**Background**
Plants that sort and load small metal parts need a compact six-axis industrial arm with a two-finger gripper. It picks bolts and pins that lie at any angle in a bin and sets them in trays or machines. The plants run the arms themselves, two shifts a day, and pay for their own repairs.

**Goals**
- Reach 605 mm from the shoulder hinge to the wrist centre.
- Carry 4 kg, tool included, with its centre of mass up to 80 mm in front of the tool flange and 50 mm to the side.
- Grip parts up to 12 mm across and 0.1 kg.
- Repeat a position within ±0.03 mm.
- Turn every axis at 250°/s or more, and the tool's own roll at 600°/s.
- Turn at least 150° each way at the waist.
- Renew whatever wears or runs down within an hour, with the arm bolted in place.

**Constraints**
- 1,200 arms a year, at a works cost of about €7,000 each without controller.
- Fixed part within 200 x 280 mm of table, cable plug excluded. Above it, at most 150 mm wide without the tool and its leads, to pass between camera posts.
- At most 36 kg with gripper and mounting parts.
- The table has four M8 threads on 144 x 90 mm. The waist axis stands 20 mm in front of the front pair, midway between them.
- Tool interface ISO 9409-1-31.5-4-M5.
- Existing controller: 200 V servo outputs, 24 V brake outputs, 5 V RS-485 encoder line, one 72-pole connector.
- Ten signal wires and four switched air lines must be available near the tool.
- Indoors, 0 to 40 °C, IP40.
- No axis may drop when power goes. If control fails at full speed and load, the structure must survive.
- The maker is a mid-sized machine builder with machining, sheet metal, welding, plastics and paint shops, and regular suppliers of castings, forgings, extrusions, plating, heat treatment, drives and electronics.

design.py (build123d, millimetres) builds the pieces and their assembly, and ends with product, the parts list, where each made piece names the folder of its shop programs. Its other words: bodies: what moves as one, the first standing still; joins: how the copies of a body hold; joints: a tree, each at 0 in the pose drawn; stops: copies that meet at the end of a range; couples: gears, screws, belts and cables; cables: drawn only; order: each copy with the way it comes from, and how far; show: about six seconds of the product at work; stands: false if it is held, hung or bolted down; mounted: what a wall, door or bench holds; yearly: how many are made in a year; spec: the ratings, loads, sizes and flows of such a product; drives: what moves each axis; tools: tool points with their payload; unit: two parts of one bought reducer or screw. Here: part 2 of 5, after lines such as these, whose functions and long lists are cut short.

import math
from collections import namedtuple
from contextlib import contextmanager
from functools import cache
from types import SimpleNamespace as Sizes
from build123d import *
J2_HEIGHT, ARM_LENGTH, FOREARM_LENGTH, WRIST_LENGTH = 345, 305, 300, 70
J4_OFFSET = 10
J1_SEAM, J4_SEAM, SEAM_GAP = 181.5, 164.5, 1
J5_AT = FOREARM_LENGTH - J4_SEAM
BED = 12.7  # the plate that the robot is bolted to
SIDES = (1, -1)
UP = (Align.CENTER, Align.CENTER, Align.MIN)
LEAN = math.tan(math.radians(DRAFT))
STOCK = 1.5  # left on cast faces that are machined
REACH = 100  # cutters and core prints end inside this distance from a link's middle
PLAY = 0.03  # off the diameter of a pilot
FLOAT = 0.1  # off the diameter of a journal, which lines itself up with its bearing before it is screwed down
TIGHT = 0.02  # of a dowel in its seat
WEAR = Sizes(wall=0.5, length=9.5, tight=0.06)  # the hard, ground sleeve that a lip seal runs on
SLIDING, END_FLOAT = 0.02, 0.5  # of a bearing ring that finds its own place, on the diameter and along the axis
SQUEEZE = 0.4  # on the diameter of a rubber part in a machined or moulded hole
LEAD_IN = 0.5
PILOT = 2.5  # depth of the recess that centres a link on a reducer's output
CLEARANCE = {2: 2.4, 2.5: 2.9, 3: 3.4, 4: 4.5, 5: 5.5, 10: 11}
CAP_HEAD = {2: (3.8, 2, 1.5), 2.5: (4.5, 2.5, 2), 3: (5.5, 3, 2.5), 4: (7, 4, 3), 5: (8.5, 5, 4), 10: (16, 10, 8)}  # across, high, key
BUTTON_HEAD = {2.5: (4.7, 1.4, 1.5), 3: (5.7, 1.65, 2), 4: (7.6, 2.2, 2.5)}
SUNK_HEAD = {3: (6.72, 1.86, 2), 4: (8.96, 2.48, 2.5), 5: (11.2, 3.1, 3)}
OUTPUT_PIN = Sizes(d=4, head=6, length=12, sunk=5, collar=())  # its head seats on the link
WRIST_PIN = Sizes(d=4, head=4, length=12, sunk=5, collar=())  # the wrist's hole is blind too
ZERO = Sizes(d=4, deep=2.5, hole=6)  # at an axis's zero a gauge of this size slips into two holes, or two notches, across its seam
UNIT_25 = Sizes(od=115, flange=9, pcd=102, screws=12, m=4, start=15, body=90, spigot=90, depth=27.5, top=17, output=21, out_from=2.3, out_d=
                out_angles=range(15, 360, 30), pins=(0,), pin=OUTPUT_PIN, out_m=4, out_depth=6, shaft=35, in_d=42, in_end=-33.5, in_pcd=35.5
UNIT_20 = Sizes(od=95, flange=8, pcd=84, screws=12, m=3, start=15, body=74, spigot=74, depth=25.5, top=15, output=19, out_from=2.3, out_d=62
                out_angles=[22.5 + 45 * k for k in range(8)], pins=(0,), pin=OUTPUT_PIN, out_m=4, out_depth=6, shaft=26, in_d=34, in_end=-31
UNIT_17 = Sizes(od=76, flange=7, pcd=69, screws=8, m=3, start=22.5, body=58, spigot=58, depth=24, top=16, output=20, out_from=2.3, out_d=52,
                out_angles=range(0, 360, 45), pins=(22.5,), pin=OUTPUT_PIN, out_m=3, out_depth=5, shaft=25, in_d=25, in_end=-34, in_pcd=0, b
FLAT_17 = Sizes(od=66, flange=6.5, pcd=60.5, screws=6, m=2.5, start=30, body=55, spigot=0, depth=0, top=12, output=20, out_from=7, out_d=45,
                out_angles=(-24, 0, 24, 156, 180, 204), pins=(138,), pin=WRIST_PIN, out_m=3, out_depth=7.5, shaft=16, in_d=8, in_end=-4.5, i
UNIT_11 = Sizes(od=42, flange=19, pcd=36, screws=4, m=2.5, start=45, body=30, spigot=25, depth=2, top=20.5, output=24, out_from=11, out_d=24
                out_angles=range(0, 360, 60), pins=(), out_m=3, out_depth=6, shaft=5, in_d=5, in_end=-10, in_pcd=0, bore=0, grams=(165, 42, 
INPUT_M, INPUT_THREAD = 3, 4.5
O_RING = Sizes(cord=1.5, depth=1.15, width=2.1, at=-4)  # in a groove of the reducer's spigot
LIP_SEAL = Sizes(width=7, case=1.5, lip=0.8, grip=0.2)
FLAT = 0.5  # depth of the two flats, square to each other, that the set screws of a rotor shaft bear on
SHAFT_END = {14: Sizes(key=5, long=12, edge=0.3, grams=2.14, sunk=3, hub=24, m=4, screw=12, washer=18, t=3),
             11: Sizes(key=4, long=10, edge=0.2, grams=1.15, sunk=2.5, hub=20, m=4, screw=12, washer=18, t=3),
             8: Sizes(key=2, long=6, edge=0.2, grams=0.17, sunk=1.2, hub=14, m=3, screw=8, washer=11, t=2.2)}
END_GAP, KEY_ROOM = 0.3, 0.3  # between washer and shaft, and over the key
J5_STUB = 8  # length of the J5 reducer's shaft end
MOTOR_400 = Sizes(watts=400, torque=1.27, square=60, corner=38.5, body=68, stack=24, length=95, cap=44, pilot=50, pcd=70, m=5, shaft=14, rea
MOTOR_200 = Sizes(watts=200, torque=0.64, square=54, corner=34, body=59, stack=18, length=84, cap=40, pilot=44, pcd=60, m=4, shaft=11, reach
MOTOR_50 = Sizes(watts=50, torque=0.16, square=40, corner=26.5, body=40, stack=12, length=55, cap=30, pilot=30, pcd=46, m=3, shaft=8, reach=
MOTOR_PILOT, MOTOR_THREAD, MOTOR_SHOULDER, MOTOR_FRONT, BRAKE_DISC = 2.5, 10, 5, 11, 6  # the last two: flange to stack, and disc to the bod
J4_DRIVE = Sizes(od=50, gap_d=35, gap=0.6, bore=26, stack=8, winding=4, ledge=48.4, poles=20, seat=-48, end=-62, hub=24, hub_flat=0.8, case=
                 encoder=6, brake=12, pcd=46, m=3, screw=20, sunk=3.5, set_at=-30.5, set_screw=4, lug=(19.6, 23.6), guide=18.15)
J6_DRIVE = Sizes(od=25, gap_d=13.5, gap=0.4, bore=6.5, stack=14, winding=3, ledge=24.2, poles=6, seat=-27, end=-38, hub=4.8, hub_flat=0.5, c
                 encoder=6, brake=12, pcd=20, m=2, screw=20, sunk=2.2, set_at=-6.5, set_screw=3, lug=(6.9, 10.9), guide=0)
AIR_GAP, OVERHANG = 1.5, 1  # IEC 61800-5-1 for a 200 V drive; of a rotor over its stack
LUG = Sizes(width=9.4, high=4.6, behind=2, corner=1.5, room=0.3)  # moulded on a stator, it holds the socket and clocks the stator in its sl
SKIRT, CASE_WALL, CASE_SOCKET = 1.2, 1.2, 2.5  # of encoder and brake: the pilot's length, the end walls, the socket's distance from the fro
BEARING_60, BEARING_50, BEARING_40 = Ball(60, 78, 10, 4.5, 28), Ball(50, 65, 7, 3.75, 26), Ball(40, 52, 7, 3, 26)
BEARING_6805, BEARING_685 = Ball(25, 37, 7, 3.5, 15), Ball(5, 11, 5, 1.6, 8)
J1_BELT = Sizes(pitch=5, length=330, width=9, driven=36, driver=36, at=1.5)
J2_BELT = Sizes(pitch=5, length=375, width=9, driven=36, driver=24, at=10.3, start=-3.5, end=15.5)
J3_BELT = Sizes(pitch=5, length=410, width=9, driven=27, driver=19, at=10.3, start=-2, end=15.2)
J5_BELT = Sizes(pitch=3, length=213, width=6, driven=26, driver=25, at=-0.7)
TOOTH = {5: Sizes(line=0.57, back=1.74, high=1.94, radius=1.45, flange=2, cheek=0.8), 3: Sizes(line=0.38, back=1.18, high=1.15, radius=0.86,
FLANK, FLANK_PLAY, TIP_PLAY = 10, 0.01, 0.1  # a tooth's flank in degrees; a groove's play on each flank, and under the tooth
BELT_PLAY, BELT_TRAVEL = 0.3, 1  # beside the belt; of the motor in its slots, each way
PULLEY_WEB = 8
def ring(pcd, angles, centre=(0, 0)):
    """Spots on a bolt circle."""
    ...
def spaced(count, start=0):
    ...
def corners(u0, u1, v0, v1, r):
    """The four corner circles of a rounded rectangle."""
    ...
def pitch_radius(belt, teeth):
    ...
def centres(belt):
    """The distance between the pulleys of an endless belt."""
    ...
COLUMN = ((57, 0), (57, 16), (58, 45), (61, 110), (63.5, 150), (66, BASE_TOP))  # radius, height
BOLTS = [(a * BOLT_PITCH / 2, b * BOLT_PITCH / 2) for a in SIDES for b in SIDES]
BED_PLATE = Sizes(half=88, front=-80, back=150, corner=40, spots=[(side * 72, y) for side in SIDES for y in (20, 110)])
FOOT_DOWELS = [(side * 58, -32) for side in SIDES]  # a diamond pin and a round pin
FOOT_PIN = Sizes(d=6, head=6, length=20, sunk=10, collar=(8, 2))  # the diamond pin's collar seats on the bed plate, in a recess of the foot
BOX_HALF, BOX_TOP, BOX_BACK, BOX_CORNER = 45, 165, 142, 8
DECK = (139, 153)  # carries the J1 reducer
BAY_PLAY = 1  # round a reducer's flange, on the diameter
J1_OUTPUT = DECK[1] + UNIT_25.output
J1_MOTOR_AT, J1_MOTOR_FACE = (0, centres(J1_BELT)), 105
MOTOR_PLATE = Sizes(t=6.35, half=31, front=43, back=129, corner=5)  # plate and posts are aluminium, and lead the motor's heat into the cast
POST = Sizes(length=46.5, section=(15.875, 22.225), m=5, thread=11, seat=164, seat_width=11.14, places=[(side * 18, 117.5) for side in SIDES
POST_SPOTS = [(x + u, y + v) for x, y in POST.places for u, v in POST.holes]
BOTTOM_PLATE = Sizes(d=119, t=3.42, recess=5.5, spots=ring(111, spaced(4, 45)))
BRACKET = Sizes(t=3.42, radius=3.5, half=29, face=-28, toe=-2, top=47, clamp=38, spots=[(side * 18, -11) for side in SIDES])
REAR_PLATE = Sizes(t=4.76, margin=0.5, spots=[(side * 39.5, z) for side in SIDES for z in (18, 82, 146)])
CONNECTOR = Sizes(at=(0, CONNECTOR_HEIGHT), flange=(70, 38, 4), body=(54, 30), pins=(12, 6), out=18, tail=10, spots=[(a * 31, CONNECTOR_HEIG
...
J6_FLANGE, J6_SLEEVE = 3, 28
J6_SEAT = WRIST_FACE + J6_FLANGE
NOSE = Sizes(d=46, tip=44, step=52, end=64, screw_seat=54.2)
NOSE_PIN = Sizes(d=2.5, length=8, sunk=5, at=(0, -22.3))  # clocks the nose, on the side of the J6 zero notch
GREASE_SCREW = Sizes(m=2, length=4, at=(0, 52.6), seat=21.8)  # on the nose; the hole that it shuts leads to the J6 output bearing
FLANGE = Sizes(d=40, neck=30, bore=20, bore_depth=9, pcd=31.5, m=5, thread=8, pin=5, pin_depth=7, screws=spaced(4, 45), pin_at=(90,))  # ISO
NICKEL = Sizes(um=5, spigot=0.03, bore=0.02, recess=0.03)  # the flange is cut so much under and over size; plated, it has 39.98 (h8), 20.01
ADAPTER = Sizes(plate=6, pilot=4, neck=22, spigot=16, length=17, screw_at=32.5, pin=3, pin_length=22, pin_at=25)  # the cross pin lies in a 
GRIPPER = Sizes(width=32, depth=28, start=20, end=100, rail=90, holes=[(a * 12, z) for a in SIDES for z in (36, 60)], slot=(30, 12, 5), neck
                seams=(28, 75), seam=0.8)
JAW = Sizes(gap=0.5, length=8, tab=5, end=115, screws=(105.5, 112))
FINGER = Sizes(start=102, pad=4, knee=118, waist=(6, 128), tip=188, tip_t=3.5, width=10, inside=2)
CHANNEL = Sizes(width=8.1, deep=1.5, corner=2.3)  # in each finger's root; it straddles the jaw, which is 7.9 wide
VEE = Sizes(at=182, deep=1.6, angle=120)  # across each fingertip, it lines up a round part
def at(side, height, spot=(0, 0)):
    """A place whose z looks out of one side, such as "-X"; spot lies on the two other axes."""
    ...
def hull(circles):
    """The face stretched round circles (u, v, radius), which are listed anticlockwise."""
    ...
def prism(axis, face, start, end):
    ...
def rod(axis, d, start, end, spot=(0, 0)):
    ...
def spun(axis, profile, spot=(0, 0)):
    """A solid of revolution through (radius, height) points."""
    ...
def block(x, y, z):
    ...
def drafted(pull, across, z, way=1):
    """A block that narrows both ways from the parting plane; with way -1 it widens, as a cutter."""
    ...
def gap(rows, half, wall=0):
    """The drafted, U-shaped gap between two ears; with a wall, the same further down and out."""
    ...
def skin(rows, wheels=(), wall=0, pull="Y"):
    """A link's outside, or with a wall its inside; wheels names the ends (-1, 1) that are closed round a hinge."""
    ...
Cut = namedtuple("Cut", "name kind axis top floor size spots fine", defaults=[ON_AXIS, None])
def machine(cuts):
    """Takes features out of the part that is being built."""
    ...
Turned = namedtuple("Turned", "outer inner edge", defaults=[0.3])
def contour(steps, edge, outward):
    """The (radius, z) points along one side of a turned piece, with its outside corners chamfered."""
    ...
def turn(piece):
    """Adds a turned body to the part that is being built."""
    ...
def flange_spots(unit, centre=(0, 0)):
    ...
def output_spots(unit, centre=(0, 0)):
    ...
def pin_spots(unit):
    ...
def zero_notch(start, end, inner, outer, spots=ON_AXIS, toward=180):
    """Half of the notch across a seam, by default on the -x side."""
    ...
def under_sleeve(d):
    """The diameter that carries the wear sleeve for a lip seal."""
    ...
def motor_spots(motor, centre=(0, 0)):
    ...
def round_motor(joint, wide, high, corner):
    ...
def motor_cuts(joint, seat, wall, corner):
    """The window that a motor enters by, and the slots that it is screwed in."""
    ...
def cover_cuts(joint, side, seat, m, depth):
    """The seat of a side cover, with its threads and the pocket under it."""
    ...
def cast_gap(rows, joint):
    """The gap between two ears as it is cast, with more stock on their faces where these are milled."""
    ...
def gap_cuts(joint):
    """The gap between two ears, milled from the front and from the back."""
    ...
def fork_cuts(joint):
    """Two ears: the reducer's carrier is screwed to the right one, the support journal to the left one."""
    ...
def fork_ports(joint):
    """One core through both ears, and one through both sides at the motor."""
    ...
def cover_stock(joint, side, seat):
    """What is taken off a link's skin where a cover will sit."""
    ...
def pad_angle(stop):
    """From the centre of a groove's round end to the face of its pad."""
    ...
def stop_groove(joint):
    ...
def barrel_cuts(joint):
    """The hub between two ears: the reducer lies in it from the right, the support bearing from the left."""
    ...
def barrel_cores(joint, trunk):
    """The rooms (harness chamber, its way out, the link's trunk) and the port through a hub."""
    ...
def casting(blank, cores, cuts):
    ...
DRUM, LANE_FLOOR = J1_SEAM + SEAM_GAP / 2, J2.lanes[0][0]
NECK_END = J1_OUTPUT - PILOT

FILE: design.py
def shoulder_blank():
    with BuildPart() as shoulder:
        add(skin(SHOULDER_ROWS, (1,)))
        for y, grow, top in ((NUB.root, 3, NUB.top), (NUB.tip, 0, NUB.crest)):  # the wedge that meets the J1 stop
            with BuildSketch(Plane.XZ.offset(y)):
                with Locations((0, (DRUM - 10 + top) / 2)):
                    RectangleRounded(NUB.width + grow, top - DRUM + 10, 3)
        loft()
        add(drafted("Y", (-2 * REACH, 2 * REACH), (0, DRUM - 2 * STOCK), -1), mode=Mode.SUBTRACT)
        add(rod("Z", NECK.d + 2 * STOCK, NECK_END - 5, DRUM) & drafted("Y", (-REACH, REACH), (NECK_END - 2 * STOCK, 2 * DRUM)))
        add(cast_gap(SHOULDER_GAP, J2), mode=Mode.SUBTRACT)
        add([cover_stock(J2, side, J2.seat) for side in SIDES], mode=Mode.SUBTRACT)
    return shoulder.part


def shoulder_cores():
    floor, top = SHOULDER_GAP[0][1] - 1, SHOULDER_GAP[0][1] + 35
    with BuildPart() as room:
        add(skin(SHOULDER_ROWS, (), SHOULDER_WALL))
        add(block((-J2.face, J2.motor_face - STOCK), (-REACH, REACH), (NECK.drum, floor)), mode=Mode.INTERSECT)
        add(gap(SHOULDER_GAP, J2.face, 4.5), mode=Mode.SUBTRACT)
    hole, well = NECK.hole / 2 - 2, NECK.floor + STOCK
    port = spun("Z", [(0, NECK_END - 35), (hole, NECK_END - 35), (hole, well), (NECK.well / 2 - 3, well), (NECK.well / 2 - 2, NECK.drum + 1), (NECK.window / 2, NECK.drum + 1),
                      (NECK.window / 2, floor - NECK.step), (NECK.ledge / 2, floor - NECK.step), (NECK.ledge / 2, floor + 2), (NECK.ledge / 2 - 12, top), (0, top)])
    return [room.part], [port, *fork_ports(J2)]


SHOULDER_CUTS = [
    Cut("neck", "face", "Z", NECK_END - 5, NECK_END, [(0, 0, NECK.d / 2 + 5)]),
    Cut("underside", "ring", "Z", NECK_END - 1, DRUM, (under_sleeve(NECK.d), 2 * NUB.tip + 4)),
    Cut("lead-in for the sleeve", "bevel", "Z", NECK_END, NECK_END + NECK.bevel, under_sleeve(NECK.d)),
    zero_notch(DRUM, DRUM + ZERO.deep, COLUMN[-1][0] - 5, COLUMN[-1][0] + 1),
    Cut("output pilot", "bore", "Z", NECK_END, J1_OUTPUT, UNIT_25.out_d),
    Cut("tube seat", "round", "Z", J1_OUTPUT, J1_OUTPUT + J1_TUBE.t + TUBE_PLAY, J1_TUBE.flange - TUBE_GRIP),
    Cut("harness hole", "round", "Z", J1_OUTPUT + J1_TUBE.t, NECK.floor + 3, NECK.hole),
    Cut("screw seat", "back", "Z", NECK.floor, NECK.floor + DISC_WIDTH, UNIT_25.out_pcd + 10),
    Cut("output screws", "drill", "Z", J1_OUTPUT, NECK.floor + 2, CLEARANCE[UNIT_25.out_m], output_spots(UNIT_25)),
    Cut("output pin", "ream", "Z", J1_OUTPUT, NECK.floor + 2, OUTPUT_PIN.d - TIGHT, pin_spots(UNIT_25)),
    *fork_cuts(J2), Cut("earth screw", "tap", "X", -LANE_FLOOR, 5 - LANE_FLOOR, 3, [EARTH_SPOTS["shoulder"]])]


def make_shoulder():
    return casting(shoulder_blank(), shoulder_cores(), SHOULDER_CUTS)


def upper_arm_blank():
    with BuildPart() as arm:
        add(skin(ARM_ROWS, (1, -1)))
        add(cast_gap(ARM_GAP, J3), mode=Mode.SUBTRACT)
        add([cover_stock(J3, side, J3.seat) for side in SIDES], mode=Mode.SUBTRACT)
        add([drafted("Y", sorted((side * (J2.side + 2 * STOCK), side * 2 * REACH)), (-REACH, 75), -1) for side in SIDES], mode=Mode.SUBTRACT)
    return arm.part


def upper_arm_cores():
    with BuildPart() as trunk:
        add(skin(ARM_ROWS, (), ARM_WALL))
        add(block((-J3.face, J3.motor_face - STOCK), (-REACH, REACH), (56, ARM_GAP[2][1])), mode=Mode.INTERSECT)
        add(gap(ARM_GAP, J3.face, 4), mode=Mode.SUBTRACT)
        add(block((-VALVE_HATCH.half - 4, VALVE_HATCH.half + 4), (VALVE_HATCH.pad, REACH), (0, VALVE_HATCH.z[1] + 4)), mode=Mode.SUBTRACT)  # the hatch's pad
    rooms, ports = barrel_cores(J2, trunk.part)
    return rooms, ports + fork_ports(J3)


def hatch_outline(hatch, inset):
    (low, high), half = hatch.z, hatch.half
    return corners(inset - half, half - inset, low + inset, high - inset, hatch.corner - inset)


def hatch_cuts(hatch, outside):
    """The sunk seat of a flat hatch that looks along y, its window and its threads."""
    inside = hatch.pad - math.copysign(1, outside)
    return [Cut("hatch seat", "pocket", "Y", outside, hatch.floor, hatch_outline(hatch, 0)),
            Cut("hatch window", "pocket", "Y", hatch.floor, inside, corners(-hatch.window[0], *hatch.window, hatch.corner)),
            Cut("hatch screws", "tap", "Y", hatch.floor, inside, 3, hatch.spots)]


UPPER_ARM_CUTS = [*barrel_cuts(J2), *fork_cuts(J3), *hatch_cuts(VALVE_HATCH, VALVE_HATCH.floor + 21)]


def make_upper_arm():
    return casting(upper_arm_blank(), upper_arm_cores(), UPPER_ARM_CUTS)


ELBOW_END, J4_AXIS = J4_SEAM - SEAM_GAP / 2, (0, J4_OFFSET)


def elbow_blank():
    with BuildPart() as elbow:
        add(skin(ELBOW_ROWS, (-1,), 0, "X"))
        add([block(sorted((side * (J3.side + 2), side * REACH)), (-REACH, REACH), (-REACH, REACH)) for side in SIDES], mode=Mode.SUBTRACT)
        add(drafted("X", (-REACH, REACH), (0.5 - J3.radius, ELBOW_END + 2 * STOCK + 0.5)), mode=Mode.INTERSECT)
    return elbow.part


def elbow_cores():
    with BuildPart() as trunk:
        add(skin(ELBOW_ROWS, (), ELBOW_WALL, "X"))
        add(block((-REACH, REACH), (-REACH, REACH), (48, J4_BOSS)), mode=Mode.INTERSECT)
        add(block((-ELBOW_HATCH.half - 2, ELBOW_HATCH.half + 2), (-REACH, ELBOW_HATCH.pad), (0, ELBOW_HATCH.z[1] + 2)), mode=Mode.SUBTRACT)  # the hatch's pad
    rooms, ports = barrel_cores(J3, trunk.part)
    return rooms, ports + [rod("Z", J4_SLEEVE - 4, J4_BOSS - 10, ELBOW_END + 40, J4_AXIS)]


ELBOW_CUTS = [
    *barrel_cuts(J3),
    Cut("nose", "face", "Z", ELBOW_END + 5, ELBOW_END, [(*J4_AXIS, 55)]),
    Cut("flange recess", "bore", "Z", ELBOW_END, J4_SEAT - J4_FLANGE, UNIT_17.od + 0.5, [J4_AXIS]),
    Cut("sleeve pilot", "bore", "Z", J4_SEAT - J4_FLANGE, J4_BOSS - 1, J4_SLEEVE, [J4_AXIS]),
    Cut("reducer screws", "tap", "Z", J4_SEAT - J4_FLANGE, J4_SEAT - J4_FLANGE - 6, UNIT_17.m, flange_spots(UNIT_17, J4_AXIS)),
    Cut("plug seat", "flat", "Y", PEEP.seat + 3, PEEP.seat, HATCH.flange + 0.5, [PEEP.at]),
    Cut("plug bore", "flat", "Y", PEEP.seat, PEEP.top, HATCH.d, [PEEP.at]),
    Cut("inspection hole", "drill", "Y", PEEP.top, PEEP.end, PEEP.d, [PEEP.at]),
    Cut("pry notch", "flat", "Y", PEEP.seat + 3, PEEP.seat, HATCH.notch, [(PEEP.at[0], PEEP.at[1] - HATCH.flange / 2 - 1)]),
    *hatch_cuts(ELBOW_HATCH, ELBOW_HATCH.floor - 9),
    zero_notch(ELBOW_END, ELBOW_END - ZERO.deep, UNIT_17.od / 2 - 2, UNIT_17.od / 2 + 4, [J4_AXIS])]


def make_elbow():
    return casting(elbow_blank(), elbow_cores(), ELBOW_CUTS)


FOREARM_START, FOREARM_FLOOR, FOREARM_BACK = SEAM_GAP / 2, J4_OUTPUT + FLOOR.t, FOREARM_GAP[0][1]


def forearm_blank():
    with BuildPart() as forearm:
        add(skin(FOREARM_ROWS, (1,)))
        add(cast_gap(FOREARM_GAP, J5), mode=Mode.SUBTRACT)
        add([cover_stock(J5, side, J5.seat[side]) for side in SIDES], mode=Mode.SUBTRACT)
        add(drafted("Y", (-2 * REACH, 2 * REACH), (-REACH, FOREARM_START - 2 * STOCK), -1), mode=Mode.SUBTRACT)
    return forearm.part


def forearm_cores():
    with BuildPart() as room:
        add(skin(FOREARM_ROWS, (), FOREARM_WALL))
        add(block((FOREARM_WALL - J5.floor, J5.motor_face - STOCK), (-REACH, REACH), (FOREARM_FLOOR + STOCK, FOREARM_BACK)), mode=Mode.INTERSECT)
        add(gap(FOREARM_GAP, J5.face, 4), mode=Mode.SUBTRACT)
        add(rod("Y", USER_SOCKET.m + 7, USER_SOCKET.pad, REACH, USER_SOCKET.at), mode=Mode.SUBTRACT)  # bosses for the socket and the air ports
        add(block((-REACH, REACH), (-REACH, -AIR_PORT.boss), (0, AIR_PORT.spots[-1][1] + AIR_PORT.m / 2 + 3)), mode=Mode.SUBTRACT)
    skirt, hole, window, step = UNIT_17.body / 2 - 1, FLOOR.hole / 2 - 2, FLOOR.window / 2 - 5, J4_OUTPUT - PILOT - STOCK
    wide, narrow, cheek = MOTOR_50.square / 2 - 2, MOTOR_50.pilot / 2 - 2, J5.hole / 2 - 2
    return [room.part], [
        spun("Z", [(0, -35), (skirt, -35), (skirt, step), (hole, step), (hole, 50), (window, 50), (window, FOREARM_BACK + 1), (window - 6, FOREARM_BACK + 14), (0, FOREARM_BACK + 14)]),
        spun("X", [(0, -REACH), (wide, -REACH), (wide, 0), (narrow, 0), (narrow, REACH), (0, REACH)], J5.motor_at),
        rod("X", 2 * cheek, -REACH, REACH, (0, J5_AT))]


FOREARM_CUTS = [
    Cut("end", "face", "Z", -4, FOREARM_START, [(0, 0, 55)]),
    Cut("skirt", "bore", "Z", FOREARM_START, FLOOR.skirt, UNIT_17.od + 1),
    Cut("reducer bay", "round", "Z", FLOOR.skirt, J4_OUTPUT - PILOT, UNIT_17.body + BAY_PLAY),
    Cut("output pilot", "bore", "Z", J4_OUTPUT - PILOT, J4_OUTPUT, UNIT_17.out_d),
    Cut("tube seat", "round", "Z", J4_OUTPUT, J4_OUTPUT + J4_TUBE.t + TUBE_PLAY, J4_TUBE.flange - TUBE_GRIP),
    Cut("harness hole", "round", "Z", J4_OUTPUT + J4_TUBE.t, FOREARM_FLOOR + 2, FLOOR.hole),
    Cut("output screws", "drill", "Z", J4_OUTPUT, FOREARM_FLOOR + 2, CLEARANCE[UNIT_17.out_m], output_spots(UNIT_17)),
    Cut("output pin", "ream", "Z", J4_OUTPUT, FOREARM_FLOOR + 2, OUTPUT_PIN.d - TIGHT, pin_spots(UNIT_17)),
    zero_notch(FOREARM_START, FOREARM_START + ZERO.deep, UNIT_17.od / 2 - 2, UNIT_17.od / 2 + 4),
    Cut("window and screw seat", "flat", "Z", FOREARM_BACK + 1, FOREARM_FLOOR, FLOOR.window),
    Cut("plug ledge", "flat", "Z", FOREARM_BACK + 6, FOREARM_BACK - 0.5 - FLOOR.step, FLOOR.ledge),
    *cover_cuts(J5, 1, J5.seat[1], 2.5, 5.5), *cover_cuts(J5, -1, J5.seat[-1], 2.5, 8), *motor_cuts(J5, J5.seat[-1], J5.floor, 7),
    Cut("motor seat", "pocket", "X", J5.motor_face - 4, J5.motor_face, round_motor(J5, MOTOR_50.square / 2 + 1, MOTOR_50.square / 2 + 0.5, 6.5)),
    Cut("reducer pilot", "bore", "X", J5.floor, J5.side, FLAT_17.body, [(0, J5_AT)]),
    Cut("reducer screws", "tap", "X", J5.floor, J5.side, FLAT_17.m, flange_spots(FLAT_17, (0, J5_AT))),
    Cut("journal pilot", "bore", "X", -J5.floor, -J5.side, J5.hole, [(0, J5_AT)]),
    Cut("journal screws", "tap", "X", -J5.floor, -J5.side, J5.journal_m, ring(J5.journal_pcd, JOURNAL_SCREWS, (0, J5_AT))),
    Cut("notch for the stop", "pocket", "X", -J5.floor, -J5.side,
        corners(-(J5_FOOT.width + PLAY) / 2, (J5_FOOT.width + PLAY) / 2, -J5_FOOT.reach, 6 - J5.hole / 2, J5_FOOT.corner), [(0, J5_AT)]),
    Cut("zero hole", "ream", "X", J5.floor, J5.side, ZERO.d, [(J5.zero[0], J5_AT + J5.zero[1])]), *gap_cuts(J5),
    Cut("tie and earth screws", "tap", "X", -J5.floor, -J5.side, 3, [TIE_SPOTS["forearm"], EARTH_SPOTS["forearm"]]),
    Cut("socket seat", "flat", "Y", 44, USER_SOCKET.seat, USER_SOCKET.flange + 1, [USER_SOCKET.at]),
    Cut("user socket", "tap", "Y", USER_SOCKET.seat, USER_SOCKET.pad - 1, USER_SOCKET.m, [USER_SOCKET.at]),
    Cut("air port seats", "flat", "Y", -44, -AIR_PORT.seat, AIR_PORT.seat_d, AIR_PORT.spots),
    Cut("air ports", "tap", "Y", -AIR_PORT.seat, 1 - AIR_PORT.boss, AIR_PORT.m, AIR_PORT.spots, AIR_PORT.pitch)]


def make_forearm():
    return casting(forearm_blank(), forearm_cores(), FOREARM_CUTS)


# ================================================================ moulded covers
def cover_forms(rows, joint, side, seat, m, hatch=None):
    """A side cover's outside and the room under it, which runs out through its open face."""
    wheels, start = (1, -1) if rows is ARM_ROWS else (1,), joint.cover_from + COVER.end_gap
    head, floor, far = BUTTON_HEAD[m][0] / 2 + COVER.room / 2, seat + COVER.floor, seat + 15
    notch = hatch and (hatch.at[0] + hatch.flange / 2 + 1, hatch.at[1])

    def zone(x, z):
        return prism("Y", Face(Wire.make_polygon([(side * x, z), (side * far, z + LEAN * (far - x)), (side * far, 5 * REACH), (side * x, 5 * REACH)])), -REACH, REACH)

    def along(profile, spot):
        return spun("X", [(r, side * x) for r, x in profile], spot)

    with BuildPart() as outside:
        add(skin(rows, wheels))
        add(zone(seat + COVER.land, start), mode=Mode.INTERSECT)
        extrude(outside.faces().filter_by(Plane.YZ)[0], COVER.land, dir=(-side, 0, 0))
        hole = (m + LIMITER.outer) / 2
        add([along([(0, seat), (hole, seat), (hole, floor), (head, floor), (head + 0.3, far), (0, far)], spot) for spot in joint.cover_screws], mode=Mode.SUBTRACT)
        if hatch:
            add(along([(0, seat), (hatch.d / 2, seat), (hatch.d / 2, hatch.floor), (hatch.flange / 2 + 0.2, hatch.floor), (hatch.flange / 2 + 0.4, far), (0, far)], hatch.at), mode=Mode.SUBTRACT)
            add(along([(0, hatch.floor), (hatch.notch / 2, hatch.floor), (hatch.notch / 2 + 0.2, far), (0, far)], notch), mode=Mode.SUBTRACT)
    with BuildPart() as room:
        add(skin(rows, wheels, COVER.wall))
        add(zone(seat - 1, start + COVER.wall), mode=Mode.INTERSECT)
        boss = head + 1.4
        add([along([(0, seat - 2), (boss, seat - 2), (boss + 0.4, far), (0, far)], spot) for spot in joint.cover_screws], mode=Mode.SUBTRACT)
        if hatch:
            add(along([(0, hatch.floor - hatch.wall), (hatch.flange / 2 + 1.5, hatch.floor - hatch.wall), (hatch.flange / 2 + 2, far), (0, far)], hatch.at), mode=Mode.SUBTRACT)
            add(along([(0, hatch.floor - hatch.wall), (hatch.notch / 2 + 1.5, hatch.floor - hatch.wall), (hatch.notch / 2 + 2, far), (0, far)], notch), mode=Mode.SUBTRACT)
    return outside.part, room.part


COVERS = {"Shoulder cover": (SHOULDER_ROWS, J2, 1, J2.seat, 3, HATCH),
          "Arm belt cover": (ARM_ROWS, J3, 1, J3.seat, 3), "Arm harness cover": (ARM_ROWS, J3, -1, J3.seat, 3),
          "Forearm belt cover": (FOREARM_ROWS, J5, 1, J5.seat[1], 2.5), "Forearm harness cover": (FOREARM_ROWS, J5, -1, J5.seat[-1], 2.5)}


def cover(name):
    outside, room = cover_forms(*COVERS[name])
    with BuildPart() as shell:
        add(outside)
        add(room, mode=Mode.SUBTRACT)
    return shell.part


def make_shoulder_cover():
    return cover("Shoulder cover")


def make_arm_belt_cover():
    return cover("Arm belt cover")


def make_arm_harness_cover():
    return cover("Arm harness cover")


def make_forearm_belt_cover():
    return cover("Forearm belt cover")


def make_forearm_harness_cover():
    return cover("Forearm harness cover")


def turned(piece, cuts=()):
    with BuildPart() as part:
        turn(piece)
        if cuts:
            machine(cuts)
    return part.part


def carrier(joint):
    """The cup that ties a reducer's flange to the right ear; z = 0 is on the flange."""
    unit, length = joint.unit, -joint.unit.in_end
    end = unit.depth + 0.5
    return (Turned((0, unit.od - 1, CARRIER_FLANGE, joint.cup, length - WEAR.length - 0.5, under_sleeve(joint.cup), length), (0, unit.spigot, end, joint.cup_hole, length), LEAD_IN),
            [Cut("reducer screws", "tap", "Z", 0, CARRIER_FLANGE + 0.5, unit.m, flange_spots(unit)),
             Cut("ear screws", "tap", "Z", length, end - 0.5, EAR_M, ring(joint.pcd, EAR_SCREWS)),
             Cut("dowels", "ream", "Z", length, end - 0.5, EAR_DOWEL[0] + SLIDING, ring(joint.pcd, EAR_DOWELS))])


def journal(joint, flange=JOURNAL_FLANGE, m=JOURNAL_M, tight=False):
    """The hollow stub of a support bearing; z = 0 is on the ear. One ring floats, since the reducer's own bearing locates the link: the inner one, unless it is tight."""
    shoulder, bearing = joint.floor - joint.side - (0 if tight else END_FLOAT), joint.bearing
    end, seat = shoulder + bearing.width, bearing.bore + 0.01 if tight else bearing.bore - SLIDING  # k5, g6
    collar = (shoulder - 1, bearing.bore + 3.5) if joint.hole > bearing.bore + 6 else ()  # touches the inner ring only
    return (Turned((-flange, joint.journal, 0, joint.hole - FLOAT, *collar, shoulder, seat, end), (-flange, joint.journal_bore, end), LEAD_IN),
            [Cut("screws", "drill", "Z", -flange, 0.5, CLEARANCE[m], ring(joint.journal_pcd, JOURNAL_SCREWS))])


def j5_journal():
    """It takes its bearing and the stop out with it, which bares the wrist's screws; two screws in its flange jack it out."""
    body, cuts = journal(J5, J5.journal_flange, J5.journal_m, tight=True)
    return body, [*cuts, Cut("stop screws", "drill", "Z", -J5.journal_flange, 0.5, CLEARANCE[J5.stop.m], ring(J5.journal_pcd, J5_STOP_SCREWS)),
                  Cut("jacking threads", "tap", "Z", -J5.journal_flange, 0.5, J5.journal_m, ring(J5.journal_pcd, J5.jacks))]


def tube(sizes):
    """A liner that keeps the harness off a reducer's fast shaft; its flange is pressed into the link, and shut in by the output."""
    return Turned((-sizes.length, sizes.d, 0, sizes.flange, sizes.t), (-sizes.length, sizes.bore, sizes.t), 0.4), []


def socket_heights(drive):
    """Where the sockets of stator, encoder and brake lie along a frameless drive."""
    return drive.seat - drive.winding - LUG.behind, drive.end - CASE_SOCKET, drive.end - drive.encoder - CASE_SOCKET

def sleeve(unit, drive, flange, outer, bore, bearing):
    """The housing of a frameless motor; z = 0 is on the reducer's flange."""
    lip, socket, wide, high = drive.end + bearing.width + END_FLOAT, socket_heights(drive)[0], LUG.width / 2 + LUG.room, LUG.high / 2 + LUG.room
    inner = (drive.end, bearing.od + PLAY, lip, bearing.od - bearing.ball, lip + 1, drive.ledge, drive.seat, drive.od + 0.04, *bore, 0)
    return (Turned((drive.end, drive.pilot - PLAY, drive.end + SKIRT + 0.3, *outer, -flange, unit.od, 0), inner),
            [Cut("reducer screws", "drill", "Z", 0, -flange - 0.5, CLEARANCE[unit.m], flange_spots(unit)),
             Cut("brake screws", "tap", "Z", drive.end, drive.end + 6.5, drive.m, ring(drive.pcd, spaced(3))),
             Cut("socket window", "pocket", "X", -outer[0] / 2, LUG.room - drive.lug[0], corners(-wide, wide, socket - high, socket + high, LUG.corner)),
             Cut("way to the set screws", "flat", "X", -outer[0] / 2, 1 - drive.od / 2, 3.5, [(0, drive.set_at)])])


def rotor_shaft(unit, drive, socket, bearing):
    """It sits on the reducer's input and carries rotor, bearing, encoder ring and brake hub."""
    rotor, end = drive.seat + drive.stack + OVERHANG, drive.end - drive.encoder - drive.brake + CASE_WALL + 0.4
    seat = bearing.bore + (0.01 if bearing.bore > 10 else 0.005)  # k5
    outer = (end, drive.hub, drive.end - 0.5, seat, drive.end + bearing.width, drive.bore - PLAY, rotor, socket, -unit.depth - 1)
    return (Turned(outer, (end, unit.bore, unit.in_end, unit.in_d, outer[-1]), 0.2),
            [Cut("flat", "pocket", "X", drive.hub / 2 + 1, drive.hub / 2 - drive.hub_flat, corners(-16, 16, end - 5, drive.end - 0.6, 3)),
             *(Cut("set screw", "tap", axis, socket / 2 + 0.5, unit.in_d / 2 - 1, 3, [(0, drive.set_at)]) for axis in "XY")])


J6_OUTPUT = J6_SEAT + UNIT_11.output
NOSE_START = WRIST_FACE + COVER.gap
NOSE_PIN_TOP = WRIST_FACE - NOSE_PIN.sunk + NOSE_PIN.length
J5_STOP_SCREWS = [J5.stop.angle + angle for angle in J5.stop.screws]
TURNED = {
    "J2 carrier": carrier(J2), "J3 carrier": carrier(J3),
    "J2 journal": journal(J2), "J3 journal": journal(J3), "J5 journal": j5_journal(),
    "J1 tube": tube(J1_TUBE), "J4 tube": tube(J4_TUBE),
    "J4 sleeve": sleeve(UNIT_17, J4_DRIVE, J4_FLANGE, (J4_DRIVE.case, -UNIT_17.depth - 4, J4_SLEEVE - PLAY), (-UNIT_17.depth - 0.5, UNIT_17.spigot), BEARING_6805),
    "J6 sleeve": sleeve(UNIT_11, J6_DRIVE, J6_FLANGE, (J6_SLEEVE,), (), BEARING_685),
    "J4 rotor shaft": rotor_shaft(UNIT_17, J4_DRIVE, 32, BEARING_6805), "J6 rotor shaft": rotor_shaft(UNIT_11, J6_DRIVE, 11, BEARING_685),
    "Wrist nose": (
        Turned((NOSE_START, NOSE.d, NOSE.step, NOSE.tip, NOSE.end),
               (NOSE_START, UNIT_11.od + 0.1, J6_SEAT + UNIT_11.flange, UNIT_11.body + 0.5, NOSE.screw_seat, FLANGE.d + 1.2, NOSE.end), 0.4),
        [Cut("screws", "drill", "Z", NOSE.screw_seat, J6_SEAT + UNIT_11.flange - 0.5, CLEARANCE[UNIT_11.m], flange_spots(UNIT_11)),
         Cut("grease screw seat", "flat", "Y", NOSE.d / 2, GREASE_SCREW.seat, CAP_HEAD[GREASE_SCREW.m][0] + 0.4, [GREASE_SCREW.at]),
         Cut("grease screw", "tap", "Y", GREASE_SCREW.seat, UNIT_11.body / 2, GREASE_SCREW.m, [GREASE_SCREW.at]),
         Cut("slot for the pin", "pocket", "Y", -NOSE.d / 2 - 0.5, 1 - UNIT_11.od / 2, [(0, z, (NOSE_PIN.d + SLIDING / 2) / 2) for z in (NOSE_START - 2, NOSE_PIN_TOP + 0.2)]),
         zero_notch(NOSE.end, NOSE.end - ZERO.deep, FLANGE.d / 2 - 2, NOSE.tip / 2, toward=270)]),
    "Tool flange": (
        Turned((J6_OUTPUT - 2, FLANGE.neck, J6_OUTPUT + 1, FLANGE.d - NICKEL.spigot, WRIST_LENGTH),
               (J6_OUTPUT - 2, UNIT_11.out_d + NICKEL.recess, J6_OUTPUT, 6, WRIST_LENGTH - FLANGE.bore_depth, FLANGE.bore + NICKEL.bore, WRIST_LENGTH), LEAD_IN),
        [Cut("output screws", "drill", "Z", WRIST_LENGTH - FLANGE.bore_depth, J6_OUTPUT - 0.5, CLEARANCE[UNIT_11.out_m], output_spots(UNIT_11)),
         Cut("tool screws", "tap", "Z", WRIST_LENGTH, WRIST_LENGTH - FLANGE.thread, FLANGE.m, ring(FLANGE.pcd, FLANGE.screws)),
         Cut("tool pin", "ream", "Z", WRIST_LENGTH, WRIST_LENGTH - FLANGE.pin_depth, FLANGE.pin + NICKEL.bore, ring(FLANGE.pcd, FLANGE.pin_at)),
         zero_notch(WRIST_LENGTH, NOSE.end - ZERO.deep, FLANGE.d / 2 - 2, FLANGE.d / 2, toward=270)]),
    "Gripper adapter": (  # mates with ISO 9409-1-31.5-4-M5
        Turned((-ADAPTER.pilot, FLANGE.bore - PLAY, 0, FLANGE.d, ADAPTER.plate, ADAPTER.neck, GRIPPER.start, ADAPTER.spigot - PLAY, GRIPPER.start + ADAPTER.length),
               (-ADAPTER.pilot, 0, GRIPPER.start + ADAPTER.length), LEAD_IN),
        [Cut("tool screws", "drill", "Z", 0, ADAPTER.plate + 0.5, CLEARANCE[FLANGE.m], ring(FLANGE.pcd, FLANGE.screws)),
         Cut("tool pin", "ream", "Z", 0, ADAPTER.plate + 0.5, FLANGE.pin - TIGHT, ring(FLANGE.pcd, FLANGE.pin_at)),
         Cut("cross screw", "tap", "Y", -ADAPTER.spigot / 2 - 0.5, ADAPTER.spigot / 2 + 0.5, 4, [(0, ADAPTER.screw_at)]),
         Cut("cross pin", "ream", "Y", -ADAPTER.spigot / 2, ADAPTER.spigot / 2 + 0.5, ADAPTER.pin - TIGHT, [(0, ADAPTER.pin_at)])])}


def make_j2_carrier():
    return turned(*TURNED["J2 carrier"])


def make_j3_carrier():
    return turned(*TURNED["J3 carrier"])


def make_j2_journal():
    return turned(*TURNED["J2 journal"])


def make_j3_journal():
    return turned(*TURNED["J3 journal"])


def make_j5_journal():
    return turned(*TURNED["J5 journal"])


def make_j1_tube():
    return turned(*TURNED["J1 tube"])


def make_j4_tube():
    return turned(*TURNED["J4 tube"])


def make_j4_sleeve():
    return turned(*TURNED["J4 sleeve"])


def make_j6_sleeve():
    return turned(*TURNED["J6 sleeve"])


def make_j4_rotor_shaft():
    return turned(*TURNED["J4 rotor shaft"])


def make_j6_rotor_shaft():
    return turned(*TURNED["J6 rotor shaft"])


def make_wrist_nose():
    return turned(*TURNED["Wrist nose"])


def make_tool_flange():
    return turned(*TURNED["Tool flange"])


def make_gripper_adapter():
    return turned(*TURNED["Gripper adapter"])


# The wrist is turned about its hinge, x.
WRIST_FLOOR = BEARING_40.width + END_FLOAT - J5.side
WRIST_PINS = [(y, -z) for y, z in pin_spots(FLAT_17)]  # the reducer looks to -x
WRIST_BODY = Turned((-J5.side, 2 * WRIST_RADIUS, J5.side),
                    (-J5.side, BEARING_40.od + SLIDING, WRIST_FLOOR, 0, J5_OUTPUT, FLAT_17.out_d, J5.side), LEAD_IN)
WRIST_CUTS = [
    Cut("face", "face", "Z", WRIST_RADIUS + 1, WRIST_FACE, [(0, 0, 45)]),
    Cut("motor room", "flat", "Z", WRIST_FACE, WRIST_BOTTOM, WRIST_ROOM - 1),
    Cut("sleeve pilot", "bore", "Z", WRIST_FACE, WRIST_BOTTOM + 18, J6_SLEEVE + PLAY),
    Cut("reducer screws", "tap", "Z", WRIST_FACE, WRIST_FACE - 6.5, UNIT_11.m, flange_spots(UNIT_11)),
    Cut("plug window", "pocket", "X", WRIST_FLOOR, -10, WRIST_WINDOW), stop_groove(J5),
    Cut("tie and earth screws", "tap", "X", WRIST_FLOOR, WRIST_FLOOR + 5, 3, [TIE_SPOTS["wrist"], EARTH_SPOTS["wrist"]]),
    Cut("output screw heads", "flat", "X", WRIST_FLOOR, WRIST_SCREW_SEAT, 6, output_spots(FLAT_17)),
    Cut("output screws", "drill", "X", J5_OUTPUT, WRIST_SCREW_SEAT - 0.5, CLEARANCE[FLAT_17.out_m], output_spots(FLAT_17)),
    Cut("output pin", "ream", "X", J5_OUTPUT, J5_OUTPUT + WRIST_PIN.sunk - WRIST_PIN.length, WRIST_PIN.d - TIGHT, WRIST_PINS),
    Cut("nose pin", "ream", "Z", WRIST_FACE, WRIST_FACE - NOSE_PIN.sunk, NOSE_PIN.d - TIGHT, [NOSE_PIN.at]),
    Cut("zero notch", "pocket", "X", J5.side, J5.side - ZERO.hole, [(0, -ZERO.d - 1, ZERO.d / 2), (0, 0, ZERO.d / 2)], [J5.zero])]


def wrist_blank():
    with BuildPart() as drum:
        with BuildSketch():
            outline = [*contour(WRIST_BODY.outer, WRIST_EDGE, 1), *contour(WRIST_BODY.inner, WRIST_BODY.edge, -1)[::-1]]
            Polygon(*[(x, r) for r, x in outline], align=None)
        revolve(axis=Axis.X)
    return drum.part


def make_wrist():
    with BuildPart() as wrist:
        add(wrist_blank())
        machine(WRIST_CUTS)
    return wrist.part


# ================================================================ end stops
def stop_radii(stop):
    return stop.radius - stop.width / 2 + STOP.room, stop.radius + stop.width / 2 - STOP.room


def stop_height(joint):
    """Of a shoe over the ear's inner face."""
    return joint.face - joint.side + joint.stop.depth - STOP.room


def stop_cuts(joint):
    stop, top = joint.stop, stop_height(joint)
    return [Cut("screws", "tap", "Z", 0, top + 0.5, stop.m, ring(stop.pcd, stop.screws)),
            Cut("pins", "ream", "Z", 0, top + 0.5, stop.pin[0] + SLIDING, ring(2 * stop.radius, stop.pins))]


def shoe(joint):
    """Adds a stop's shoe to the part that is being built: the hinge is the z axis, and z = 0 is the ear's inner face."""
    inner, outer = stop_radii(joint.stop)
    with BuildSketch() as sector:
        Circle(outer)
        Circle(inner, mode=Mode.SUBTRACT)
        Polygon((0, 0), *ring(4 * outer, (-joint.stop.span / 2, joint.stop.span / 2)), align=None, mode=Mode.INTERSECT)
    extrude(sector.sketch, stop_height(joint))


def hub_stop(joint):
    with BuildPart() as stop:
        shoe(joint)
        machine(stop_cuts(joint))
    return stop.part


def make_j2_stop():
    return hub_stop(J2)


def make_j3_stop():
    return hub_stop(J3)


J5_FOOT_RADII, J5_FOOT_BACK = (J5.hole / 2 + 0.05, stop_radii(J5.stop)[1]), J5.face - J5.floor
J5_STOP_CUTS = [Cut("screws", "tap", "Z", J5_FOOT_BACK, 0.5, J5.stop.m, ring(J5.journal_pcd, J5.stop.screws))]


def make_j5_stop():
    inner, outer = J5_FOOT_RADII
    with BuildPart() as stop:
        with BuildSketch() as foot:
            Circle(outer)
            Circle(inner, mode=Mode.SUBTRACT)
            Rectangle(outer + 1, J5_FOOT.width, align=(Align.MIN, Align.CENTER), mode=Mode.INTERSECT)
        extrude(foot.sketch, J5_FOOT_BACK)
        machine(J5_STOP_CUTS)
        shoe(J5)
    return stop.part


def pad_outline(stop):
    """A pad fills the groove's round end, which is on the origin, and narrows toward +y, so that it has room to spread; the hinge lies toward -x."""
    corner, face = STOP.pad_corner, Pos(-stop.radius, 0) * Rot(0, 0, pad_angle(stop)) * Pos(stop.radius, -STOP.pad_corner)
    return [(0, 0, stop.width / 2 - STOP.pad_play), *((*tuple((face * Pos(side * (stop.pad.width / 2 - corner), 0)).position)[:2], corner) for side in SIDES)]


def make_j2_stop_pad():
    return flat_piece("J2 stop pad")


def make_j3_stop_pad():
    return flat_piece("J3 stop pad")


def make_j5_stop_pad():
    return flat_piece("J5 stop pad")


# ================================================================ belt drives
def outside_radius(belt, teeth):
    return pitch_radius(belt, teeth) - TOOTH[belt.pitch].line


def tooth_outline(tooth, play=0, under=0):
    """Root, flank's end and tip of a round tooth, and the same back again: along the pitch line, and inward from it."""
    r, flank = tooth.radius + play, math.radians(FLANK)
    along, deep = r * math.cos(flank), tooth.high - tooth.radius + r * math.sin(flank)
    half = [(along + (deep + under) * math.tan(flank), tooth.line - under), (along, tooth.line + deep)]
    return [*((-s, inward) for s, inward in half), (0, tooth.line + tooth.high + under), *half[::-1]]


def tooth_edges(points):
    return [Edge.make_line(*points[:2]), Edge.make_three_point_arc(*points[1:4]), Edge.make_line(*points[3:])]


def groove(belt, teeth):
    """The pulley groove that lies on +x."""
    r = pitch_radius(belt, teeth)
    points = [((r - inward) * math.cos(s / r), (r - inward) * math.sin(s / r)) for s, inward in tooth_outline(TOOTH[belt.pitch], FLANK_PLAY, TIP_PLAY)][::-1]
    return Face(Wire([*tooth_edges(points), Edge.make_line(points[-1], points[0])]))


def grooves(belt, teeth, start, end):
    """Cuts a pulley's grooves into the part that is being built."""
    with BuildSketch(Plane.XY.offset(start)) as gaps:
        with PolarLocations(0, teeth):
            add(groove(belt, teeth))
    extrude(gaps.sketch, end - start, dir=(0, 0, 1), mode=Mode.SUBTRACT)


def pulley_blank(belt, unit):
    """The pulley that is screwed to a reducer's hollow input; z = 0 is on the input's end."""
    return (Turned((belt.start, round(2 * outside_radius(belt, belt.driven), 2), belt.end),
                   (belt.start, unit.in_d, 0, unit.bore, PULLEY_WEB, unit.in_pcd + 6.5, belt.end)),
            [Cut("screws", "drill", "Z", PULLEY_WEB, -0.5, CLEARANCE[INPUT_M], ring(unit.in_pcd, spaced(6)))])


PULLEYS = {"Pulley 36": (J2_BELT, UNIT_25), "Pulley 27": (J3_BELT, UNIT_20)}


def driven_pulley(name):
    belt, unit = PULLEYS[name]
    blank, cuts = pulley_blank(belt, unit)
    with BuildPart() as pulley:
        turn(blank)
        machine(cuts)
        grooves(belt, belt.driven, belt.start, belt.end)
    return pulley.part


def make_pulley_36():
    return driven_pulley("Pulley 36")


def make_pulley_27():
    return driven_pulley("Pulley 27")


# The bought pulleys: belt, teeth, the shaft end's diameter and length, and the belt's middle from the shaft's shoulder.
Keyed = namedtuple("Keyed", "belt teeth shaft length at flanged", defaults=[True])
J5_INPUT = J5.floor + FLAT_17.flange - FLAT_17.in_end


def on_motor(belt, motor, middle):
    """A motor's pulley; middle is the belt's distance from the motor's flange."""
    return Keyed(belt, belt.driver, motor.shaft, motor.reach - MOTOR_SHOULDER, middle - MOTOR_SHOULDER)


KEYED = {"J1 motor pulley": on_motor(J1_BELT, MOTOR_400, DECK[1] + UNIT_25.in_end - J1_BELT.at - J1_MOTOR_FACE),
         "J2 motor pulley": on_motor(J2_BELT, MOTOR_400, J2.face + J2_BELT.at - J2.motor_face),
         "J3 motor pulley": on_motor(J3_BELT, MOTOR_200, J3.face + J3_BELT.at - J3.motor_face),
         "J5 motor pulley": on_motor(J5_BELT, MOTOR_50, J5_INPUT + J5_BELT.at - J5.motor_face),
         "J5 pulley": Keyed(J5_BELT, J5_BELT.driven, FLAT_17.in_d, J5_STUB, J5_STUB + J5_BELT.at, False)}


def make_stock_pulley(name):
    """A bought pulley, bored and keyed to order; z = 0 is on the shaft's shoulder."""
    belt, teeth, shaft, length, middle, flanged = KEYED[name]
    tooth, rim, end, half = TOOTH[belt.pitch], outside_radius(belt, teeth), SHAFT_END[shaft], belt.width / 2 + BELT_PLAY
    floor, key_top = length + END_GAP, shaft / 2 - end.sunk + end.key + KEY_ROOM
    with BuildPart() as pulley:
        with Locations((0, 0, middle)):
            Cylinder(rim, 2 * half)
        grooves(belt, teeth, middle - half, middle + half)
        if flanged:
            with Locations(*((0, 0, middle + side * (half + tooth.cheek / 2)) for side in SIDES)):
                Cylinder(rim + tooth.flange, tooth.cheek)
        Cylinder(end.hub / 2, floor + end.t, align=UP)
        Hole(shaft / 2)
        add([block((0, key_top), (-end.key / 2 - 0.01, end.key / 2 + 0.01), (0, floor)), rod("Z", end.washer + 0.4, floor, floor + 2 * end.t)], mode=Mode.SUBTRACT)
    return pulley.part


def make_key(shaft, chamfered=True):
    """It lies along x, with its underside on z = 0."""
    end = SHAFT_END[shaft]
    with BuildPart() as key:
        with BuildSketch():
            SlotOverall(end.long, end.key)
        extrude(amount=end.key)
        if chamfered:
            chamfer(key.faces().sort_by(Axis.Z)[0].edges() + key.faces().sort_by(Axis.Z)[-1].edges(), end.edge)
    return key.part


def key_place(shaft, length):
    return Pos(shaft / 2 - SHAFT_END[shaft].sunk, 0, length / 2) * Rot(0, 90, 0)


def keyed_end(shaft, length, shoulder):
    """What is cut from a shaft end whose shoulder is at this place: the key's seat and the screw's thread."""
    end = SHAFT_END[shaft]
    return [shoulder * key_place(shaft, length) * make_key(shaft, False), shoulder * rod("Z", end.m, length - end_thread(shaft), length)]


def end_thread(shaft):
    end = SHAFT_END[shaft]
    return end.screw - end.t + 1


def make_end_washer(shaft):
    end = SHAFT_END[shaft]
    return turned(Turned((0, end.washer, end.t), (0, CLEARANCE[end.m], end.t), 0.1), [Cut("countersink", "sink", "Z", end.t + 0.5, end.t, SUNK_HEAD[end.m][0])])


def belt_run(belt):
    """Pitch radii, the angle at which the belt leaves the driven pulley, its straight length, and the turn that puts each pulley's grooves in mesh."""
    large, small, apart = pitch_radius(belt, belt.driven), pitch_radius(belt, belt.driver), centres(belt)
    angle = math.acos((large - small) / apart)
    straight = apart * math.sin(angle)
    return large, small, angle, straight, (-math.degrees(angle), math.degrees(-angle + -straight % belt.pitch / small))


def make_belt(belt):
    """The driven pulley is on the origin, the motor on +x; z = 0 is the belt's middle."""
    tooth, apart, (large, small, angle, straight, _) = TOOTH[belt.pitch], centres(belt), belt_run(belt)

    def point(s, inward):
        s %= belt.length
        for x, r, start, sweep, run in ((0, large, -angle, 0, straight), (apart, small, -angle, 2 * angle, straight), (0, large, angle, math.tau - 2 * angle, 1)):
            if s <= r * sweep + run:
                way, ahead = start + min(s / r, sweep), max(s - r * sweep, 0)
                return x + (r - inward) * math.cos(way) - ahead * math.sin(way), (r - inward) * math.sin(way) + ahead * math.cos(way)
            s -= r * sweep + run

    teeth = [[point(k * belt.pitch + s, inward) for s, inward in tooth_outline(tooth)] for k in range(round(belt.length / belt.pitch))]
    lands = [Edge.make_line(one[-1], after[0]) for one, after in zip(teeth, [*teeth[1:], teeth[0]])]
    with BuildPart() as band:
        with BuildSketch():
            add(hull([(0, 0, large + tooth.back - tooth.line), (apart, 0, small + tooth.back - tooth.line)]))
            add(Face(Wire([edge for one, land in zip(teeth, lands) for edge in (*tooth_edges(one), land)])), mode=Mode.SUBTRACT)
        extrude(amount=belt.width / 2, both=True)
    return band.part


REAR = (BOX_HALF - REAR_PLATE.margin, REAR_PLATE.margin, BOX_TOP - REAR_PLATE.margin)
BOARD_SPOTS = [(BOARD.at[0] + x, BOARD.at[1] + y) for x, y in BOARD.spots]
CUT_OUT = corners(-CONNECTOR.body[0] / 2 - 0.3, CONNECTOR.body[0] / 2 + 0.3, CONNECTOR.at[1] - CONNECTOR.body[1] / 2 - 0.3, CONNECTOR.at[1] + CONNECTOR.body[1] / 2 + 0.3, 3)
Plate = namedtuple("Plate", "t outline windows cuts")


def round_cells(wide, high):
    return corners(-wide, wide, CELL_HEIGHT - high, CELL_HEIGHT + high, 4)


PLATES = {
    "Bed plate": Plate(BED, corners(-BED_PLATE.half, BED_PLATE.half, BED_PLATE.front, BED_PLATE.back, BED_PLATE.corner), [],
                       [Cut("robot bolts", "tap", "Z", BED, -0.5, 10, BOLTS), Cut("table bolts", "drill", "Z", BED, -0.5, 9, BED_PLATE.spots),
                        Cut("dowels", "ream", "Z", BED, -0.5, FOOT_PIN.d - TIGHT, FOOT_DOWELS)]),
    "Bottom plate": Plate(BOTTOM_PLATE.t, [(0, 0, BOTTOM_PLATE.d / 2)], [[(*spot, CLEARANCE[3] / 2)] for spot in BOTTOM_PLATE.spots + BRACKET.spots], []),
    **{f"{axis} stop pad": Plate(joint.stop.pad.t, pad_outline(joint.stop), [], []) for axis, joint in (("J2", J2), ("J3", J3), ("J5", J5))},
    "Elbow hatch": Plate(ELBOW_HATCH.t, hatch_outline(ELBOW_HATCH, COVER.gap), [[(*spot, CLEARANCE[3] / 2)] for spot in ELBOW_HATCH.spots], []),
    "Valve hatch": Plate(VALVE_HATCH.t, hatch_outline(VALVE_HATCH, COVER.gap), [],
                         [Cut("screws", "drill", "Z", VALVE_HATCH.t, -0.5, CLEARANCE[m], spots) for m, spots in ((3, VALVE_HATCH.spots), (4, VALVE.spots))]),
    "Rear plate": Plate(REAR_PLATE.t, corners(-REAR[0], *REAR, BOX_CORNER - REAR_PLATE.margin), [CUT_OUT, round_cells(*CELL_HATCH.window)],
                        [Cut("plate screws", "drill", "Z", REAR_PLATE.t, -0.5, CLEARANCE[4], REAR_PLATE.spots),
                         Cut("standoffs", "drill", "Z", REAR_PLATE.t, -0.5, BOARD.shank, BOARD_SPOTS),
                         *(Cut("threads", "tap", "Z", REAR_PLATE.t, -0.5, m, spots) for m, spots in ((3, CONNECTOR.spots + CELL_HATCH.spots), (4, [EARTH_STUD]))),
                         Cut("air port", "tap", "Z", REAR_PLATE.t, -0.5, AIR_PORT.m, [AIR_INLET], AIR_PORT.pitch)]),
    "Cell hatch": Plate(CELL_HATCH.t, round_cells(CELL_HATCH.half, CELL_HATCH.half), [],
                        [Cut("hatch screws", "drill", "Z", CELL_HATCH.t, -0.5, CLEARANCE[3], CELL_HATCH.spots),
                         Cut("holder screws", "tap", "Z", CELL_HATCH.t, -0.5, 3, HOLDER.spots)]),
    "Motor plate": Plate(MOTOR_PLATE.t, corners(-MOTOR_PLATE.half, MOTOR_PLATE.half, MOTOR_PLATE.front - 2, MOTOR_PLATE.back, MOTOR_PLATE.corner),
                         [[(*J1_MOTOR_AT, MOTOR_400.pilot / 2 + 0.1)]],
                         [Cut("post screws", "drill", "Z", MOTOR_PLATE.t, -0.5, CLEARANCE[POST.m], POST_SPOTS),
                          Cut("motor screws", "drill", "Z", MOTOR_PLATE.t, -0.5, CLEARANCE[MOTOR_400.m], motor_spots(MOTOR_400, J1_MOTOR_AT)),
                          Cut("motor screws", "sink", "Z", MOTOR_PLATE.t + 0.5, MOTOR_PLATE.t, SUNK_HEAD[MOTOR_400.m][0], motor_spots(MOTOR_400, J1_MOTOR_AT))])}


def flat_piece(name):
    sheet = PLATES[name]
    with BuildPart() as plate:
        with BuildSketch():
            add(hull(sheet.outline))
            for window in sheet.windows:
                add(hull(window), mode=Mode.SUBTRACT)
        extrude(amount=sheet.t)
        if sheet.cuts:
            machine(sheet.cuts)
    return plate.part


def make_bed_plate():
    return flat_piece("Bed plate")


def make_bottom_plate():
    return flat_piece("Bottom plate")


def make_rear_plate():
    return flat_piece("Rear plate")


def make_cell_hatch():
    return flat_piece("Cell hatch")


def make_motor_plate():
    return flat_piece("Motor plate")


def make_elbow_hatch():
    return flat_piece("Elbow hatch")


def make_valve_hatch():
    return flat_piece("Valve hatch")


BRACKET_TOP, BRACKET_CLAMP = BRACKET.top - BOTTOM_PLATE.recess, BRACKET.clamp - BOTTOM_PLATE.recess
BRACKET_CUTS = [Cut("foot screws", "tap", "Z", BRACKET.t, -0.5, 3, BRACKET.spots),
                Cut("harness clamp", "tap", "Y", BRACKET.face, BRACKET.face - BRACKET.t - 0.5, 3, [(side * STRAP.pitch / 2, BRACKET_CLAMP) for side in SIDES])]


def make_clamp_bracket():
    """z = 0 is on the bottom plate."""
    t, face = BRACKET.t, BRACKET.face
    with BuildPart() as bracket:
        with BuildSketch(Plane.YZ) as angle:
            Polygon((face - t, 0), (BRACKET.toe, 0), (BRACKET.toe, t), (face, t), (face, BRACKET_TOP), (face - t, BRACKET_TOP), align=None)
            for bend, radius in (((face, t), BRACKET.radius), ((face - t, 0), BRACKET.radius + t)):
                fillet(angle.vertices().sort_by_distance((*bend, 0))[0], radius)
        extrude(amount=BRACKET.half, both=True)
        machine(BRACKET_CUTS)
    return bracket.part


POST_CUTS = [Cut("screws", "tap", "Z", top, floor, POST.m, POST.holes) for top, floor in ((0, POST.thread), (POST.length, POST.length - POST.thread))]


def make_post():
    with BuildPart() as post:
        Box(*POST.section, POST.length, align=UP)
        machine(POST_CUTS)
    return post.part


def make_harness_clamp():
    t, inner, top = STRAP.t, STRAP.span / 2, STRAP.height
    toe = inner + t + STRAP.foot
    with BuildPart() as clamp:
        with BuildSketch(Plane.XZ) as hat:
            half = [(inner, top), (inner, 0), (toe, 0), (toe, t), (inner + t, t), (inner + t, top + t)]
            Polygon(*half, *((-x, z) for x, z in half[::-1]), align=None)
            for bends, radius in (({(inner, top), (inner + t, t)}, STRAP.radius), ({(inner, 0), (inner + t, top + t)}, STRAP.radius + t)):
                fillet([v for v in hat.vertices() if any(math.dist((abs(v.X), v.Y), bend) < 0.01 for bend in bends)], radius)
        extrude(amount=STRAP.width / 2, both=True)
        with GridLocations(STRAP.pitch, 0, 2, 1):
            Hole(CLEARANCE[3] / 2)
    return clamp.part


def make_encoder_board():
    with BuildPart() as board:
        with BuildSketch():
            RectangleRounded(*BOARD.size, BOARD.corner)
            with Locations(*BOARD.spots):
                Circle(BOARD.hole / 2, mode=Mode.SUBTRACT)
        extrude(amount=BOARD.t)
    return board.part


# ================================================================ fingers
PAD = JAW.gap + JAW.tab
VEE_HALF = VEE.deep * math.tan(math.radians(VEE.angle / 2))
FINGER_HOLLOWS = [(JAW.gap + VEE.deep, VEE.at), (PAD - CHANNEL.deep, JAW.end + FINGER.inside + 0.5)]  # its inside corners
FINGER_OUTLINE = [(PAD - CHANNEL.deep, FINGER.start), (PAD + FINGER.pad, FINGER.start), (PAD + FINGER.pad, FINGER.knee), FINGER.waist, (JAW.gap + FINGER.tip_t, FINGER.tip), (JAW.gap, FINGER.tip),
                  (JAW.gap, VEE.at + VEE_HALF), FINGER_HOLLOWS[0], (JAW.gap, VEE.at - VEE_HALF), (JAW.gap, FINGER_HOLLOWS[1][1]), FINGER_HOLLOWS[1]]
FINGER_CUTS = [Cut("channel", "pocket", "X", JAW.gap, PAD, corners(-CHANNEL.width / 2, CHANNEL.width / 2, FINGER.start - 6, JAW.end + CHANNEL.corner, CHANNEL.corner)),
               Cut("screws", "drill", "X", PAD, PAD + FINGER.pad + 0.5, CLEARANCE[3], [(0, z) for z in JAW.screws])]


def make_finger():
    with BuildPart() as finger:
        with BuildSketch(Plane.XZ) as side:
            Polygon(*FINGER_OUTLINE, align=None)
            fillet([side.vertices().sort_by_distance((*corner, 0))[0] for corner in FINGER_HOLLOWS], FINGER.inside)
        extrude(amount=FINGER.width / 2, both=True)
        machine(FINGER_CUTS)
    return finger.part

# ================================================================ bought parts, drawn from outside
def holes(d, spots, start, end, axis="Z"):
    add([rod(axis, d, start, end, spot) for spot in spots], mode=Mode.SUBTRACT)


def make_reducer_housing(unit):
    below = (-unit.depth, unit.spigot) if unit.depth else ()
    with BuildPart() as housing:
        turn(Turned((*below, 0, unit.od, unit.flange, unit.body, unit.top), (-unit.depth, unit.shaft + 0.9, unit.out_from - 0.3, unit.out_d + 0.9, unit.top), LEAD_IN))
        holes(CLEARANCE[unit.m], flange_spots(unit), 0, unit.flange)
        if unit.bore:
            machine([Cut("O-ring groove", "ring", "Z", O_RING.at + O_RING.width / 2, O_RING.at - O_RING.width / 2, (unit.spigot - 2 * O_RING.depth, unit.od))])
    return housing.part


def make_o_ring(unit):
    with BuildPart() as seal:
        Torus(unit.spigot / 2 - O_RING.depth + O_RING.cord / 2, O_RING.cord / 2)
    return seal.part


def make_lip_seal(shaft, unit):
    """It closes a reducer's bay; z = 0 is its back, and its lip points inward, to -z."""
    outer, inner, width, case, lip = (unit.od + BAY_PLAY + SQUEEZE) / 2, shaft / 2, LIP_SEAL.width, LIP_SEAL.case, LIP_SEAL.lip
    with BuildPart() as seal:
        with BuildSketch(Plane.XZ):
            Polygon((outer, 0), (inner + 2, 0), (inner - LIP_SEAL.grip, 2 - width), (inner + lip, 1 - width), (inner + 2 + lip, -case), (outer - case, -case),
                    (outer - case, -width), (outer - LEAD_IN, -width), (outer, 1 - width), align=None)
        revolve(axis=Axis.Z)
    return seal.part


def make_reducer_output(unit):
    bore = (unit.out_from, unit.shaft + 0.9, unit.output) if unit.bore else (unit.out_from, unit.shaft + 0.9, unit.out_from + 4, 0, unit.output)
    with BuildPart() as output:
        turn(Turned((unit.out_from, unit.out_d, unit.output), bore, LEAD_IN))
        holes(unit.out_m, output_spots(unit), unit.output - unit.out_depth, unit.output)
        if unit.pins:
            holes(unit.pin.head + SLIDING / 2, pin_spots(unit), unit.output - unit.pin.sunk - 1, unit.output)
    return output.part


def make_reducer_input(unit):
    top = unit.output - 0.5 if unit.bore else unit.out_from + 3.5
    collar = (unit.in_d, -unit.depth - 0.4) if unit.in_pcd else (unit.in_d, unit.in_end + J5_STUB) if unit is FLAT_17 else ()
    with BuildPart() as shaft:
        turn(Turned((unit.in_end, *collar, unit.shaft, top), (unit.in_end, unit.bore, top)))
        if unit.in_pcd:
            holes(INPUT_M, ring(unit.in_pcd, spaced(6)), unit.in_end, unit.in_end + INPUT_THREAD)
        elif collar:
            add(keyed_end(unit.in_d, J5_STUB, at("-Z", collar[1])), mode=Mode.SUBTRACT)
        else:
            flat = block((unit.in_d / 2 - FLAT, unit.in_d), (-unit.in_d, unit.in_d), (unit.in_end, -unit.depth - 0.5))
            add([flat, Rot(0, 0, 90) * flat], mode=Mode.SUBTRACT)
    return shaft.part


def keyed(d, flat, start, end, spot=(0, 0)):
    """A round pin with a flat on +x, this far from its axis."""
    return Pos(*spot) * (rod("Z", d, start, end) - block((flat, d), (-d, d), (start, end)))


def flat_nose(plug, depth, grip=0):
    """The nose of a flat plug, along +z from its face."""
    x, y = ((size + grip) / 2 for size in plug.nose)
    return prism("Z", Face(Wire.make_polygon([(-x, -y), (x, -y), (x, 0), (x - y, y), (-x, y)])), 0, depth)


def motor_sockets(motor):
    """The places of the power plug and the encoder's."""
    return [Pos(side * motor.socket, -motor.socket, -motor.body) for side in (-1, 1)]
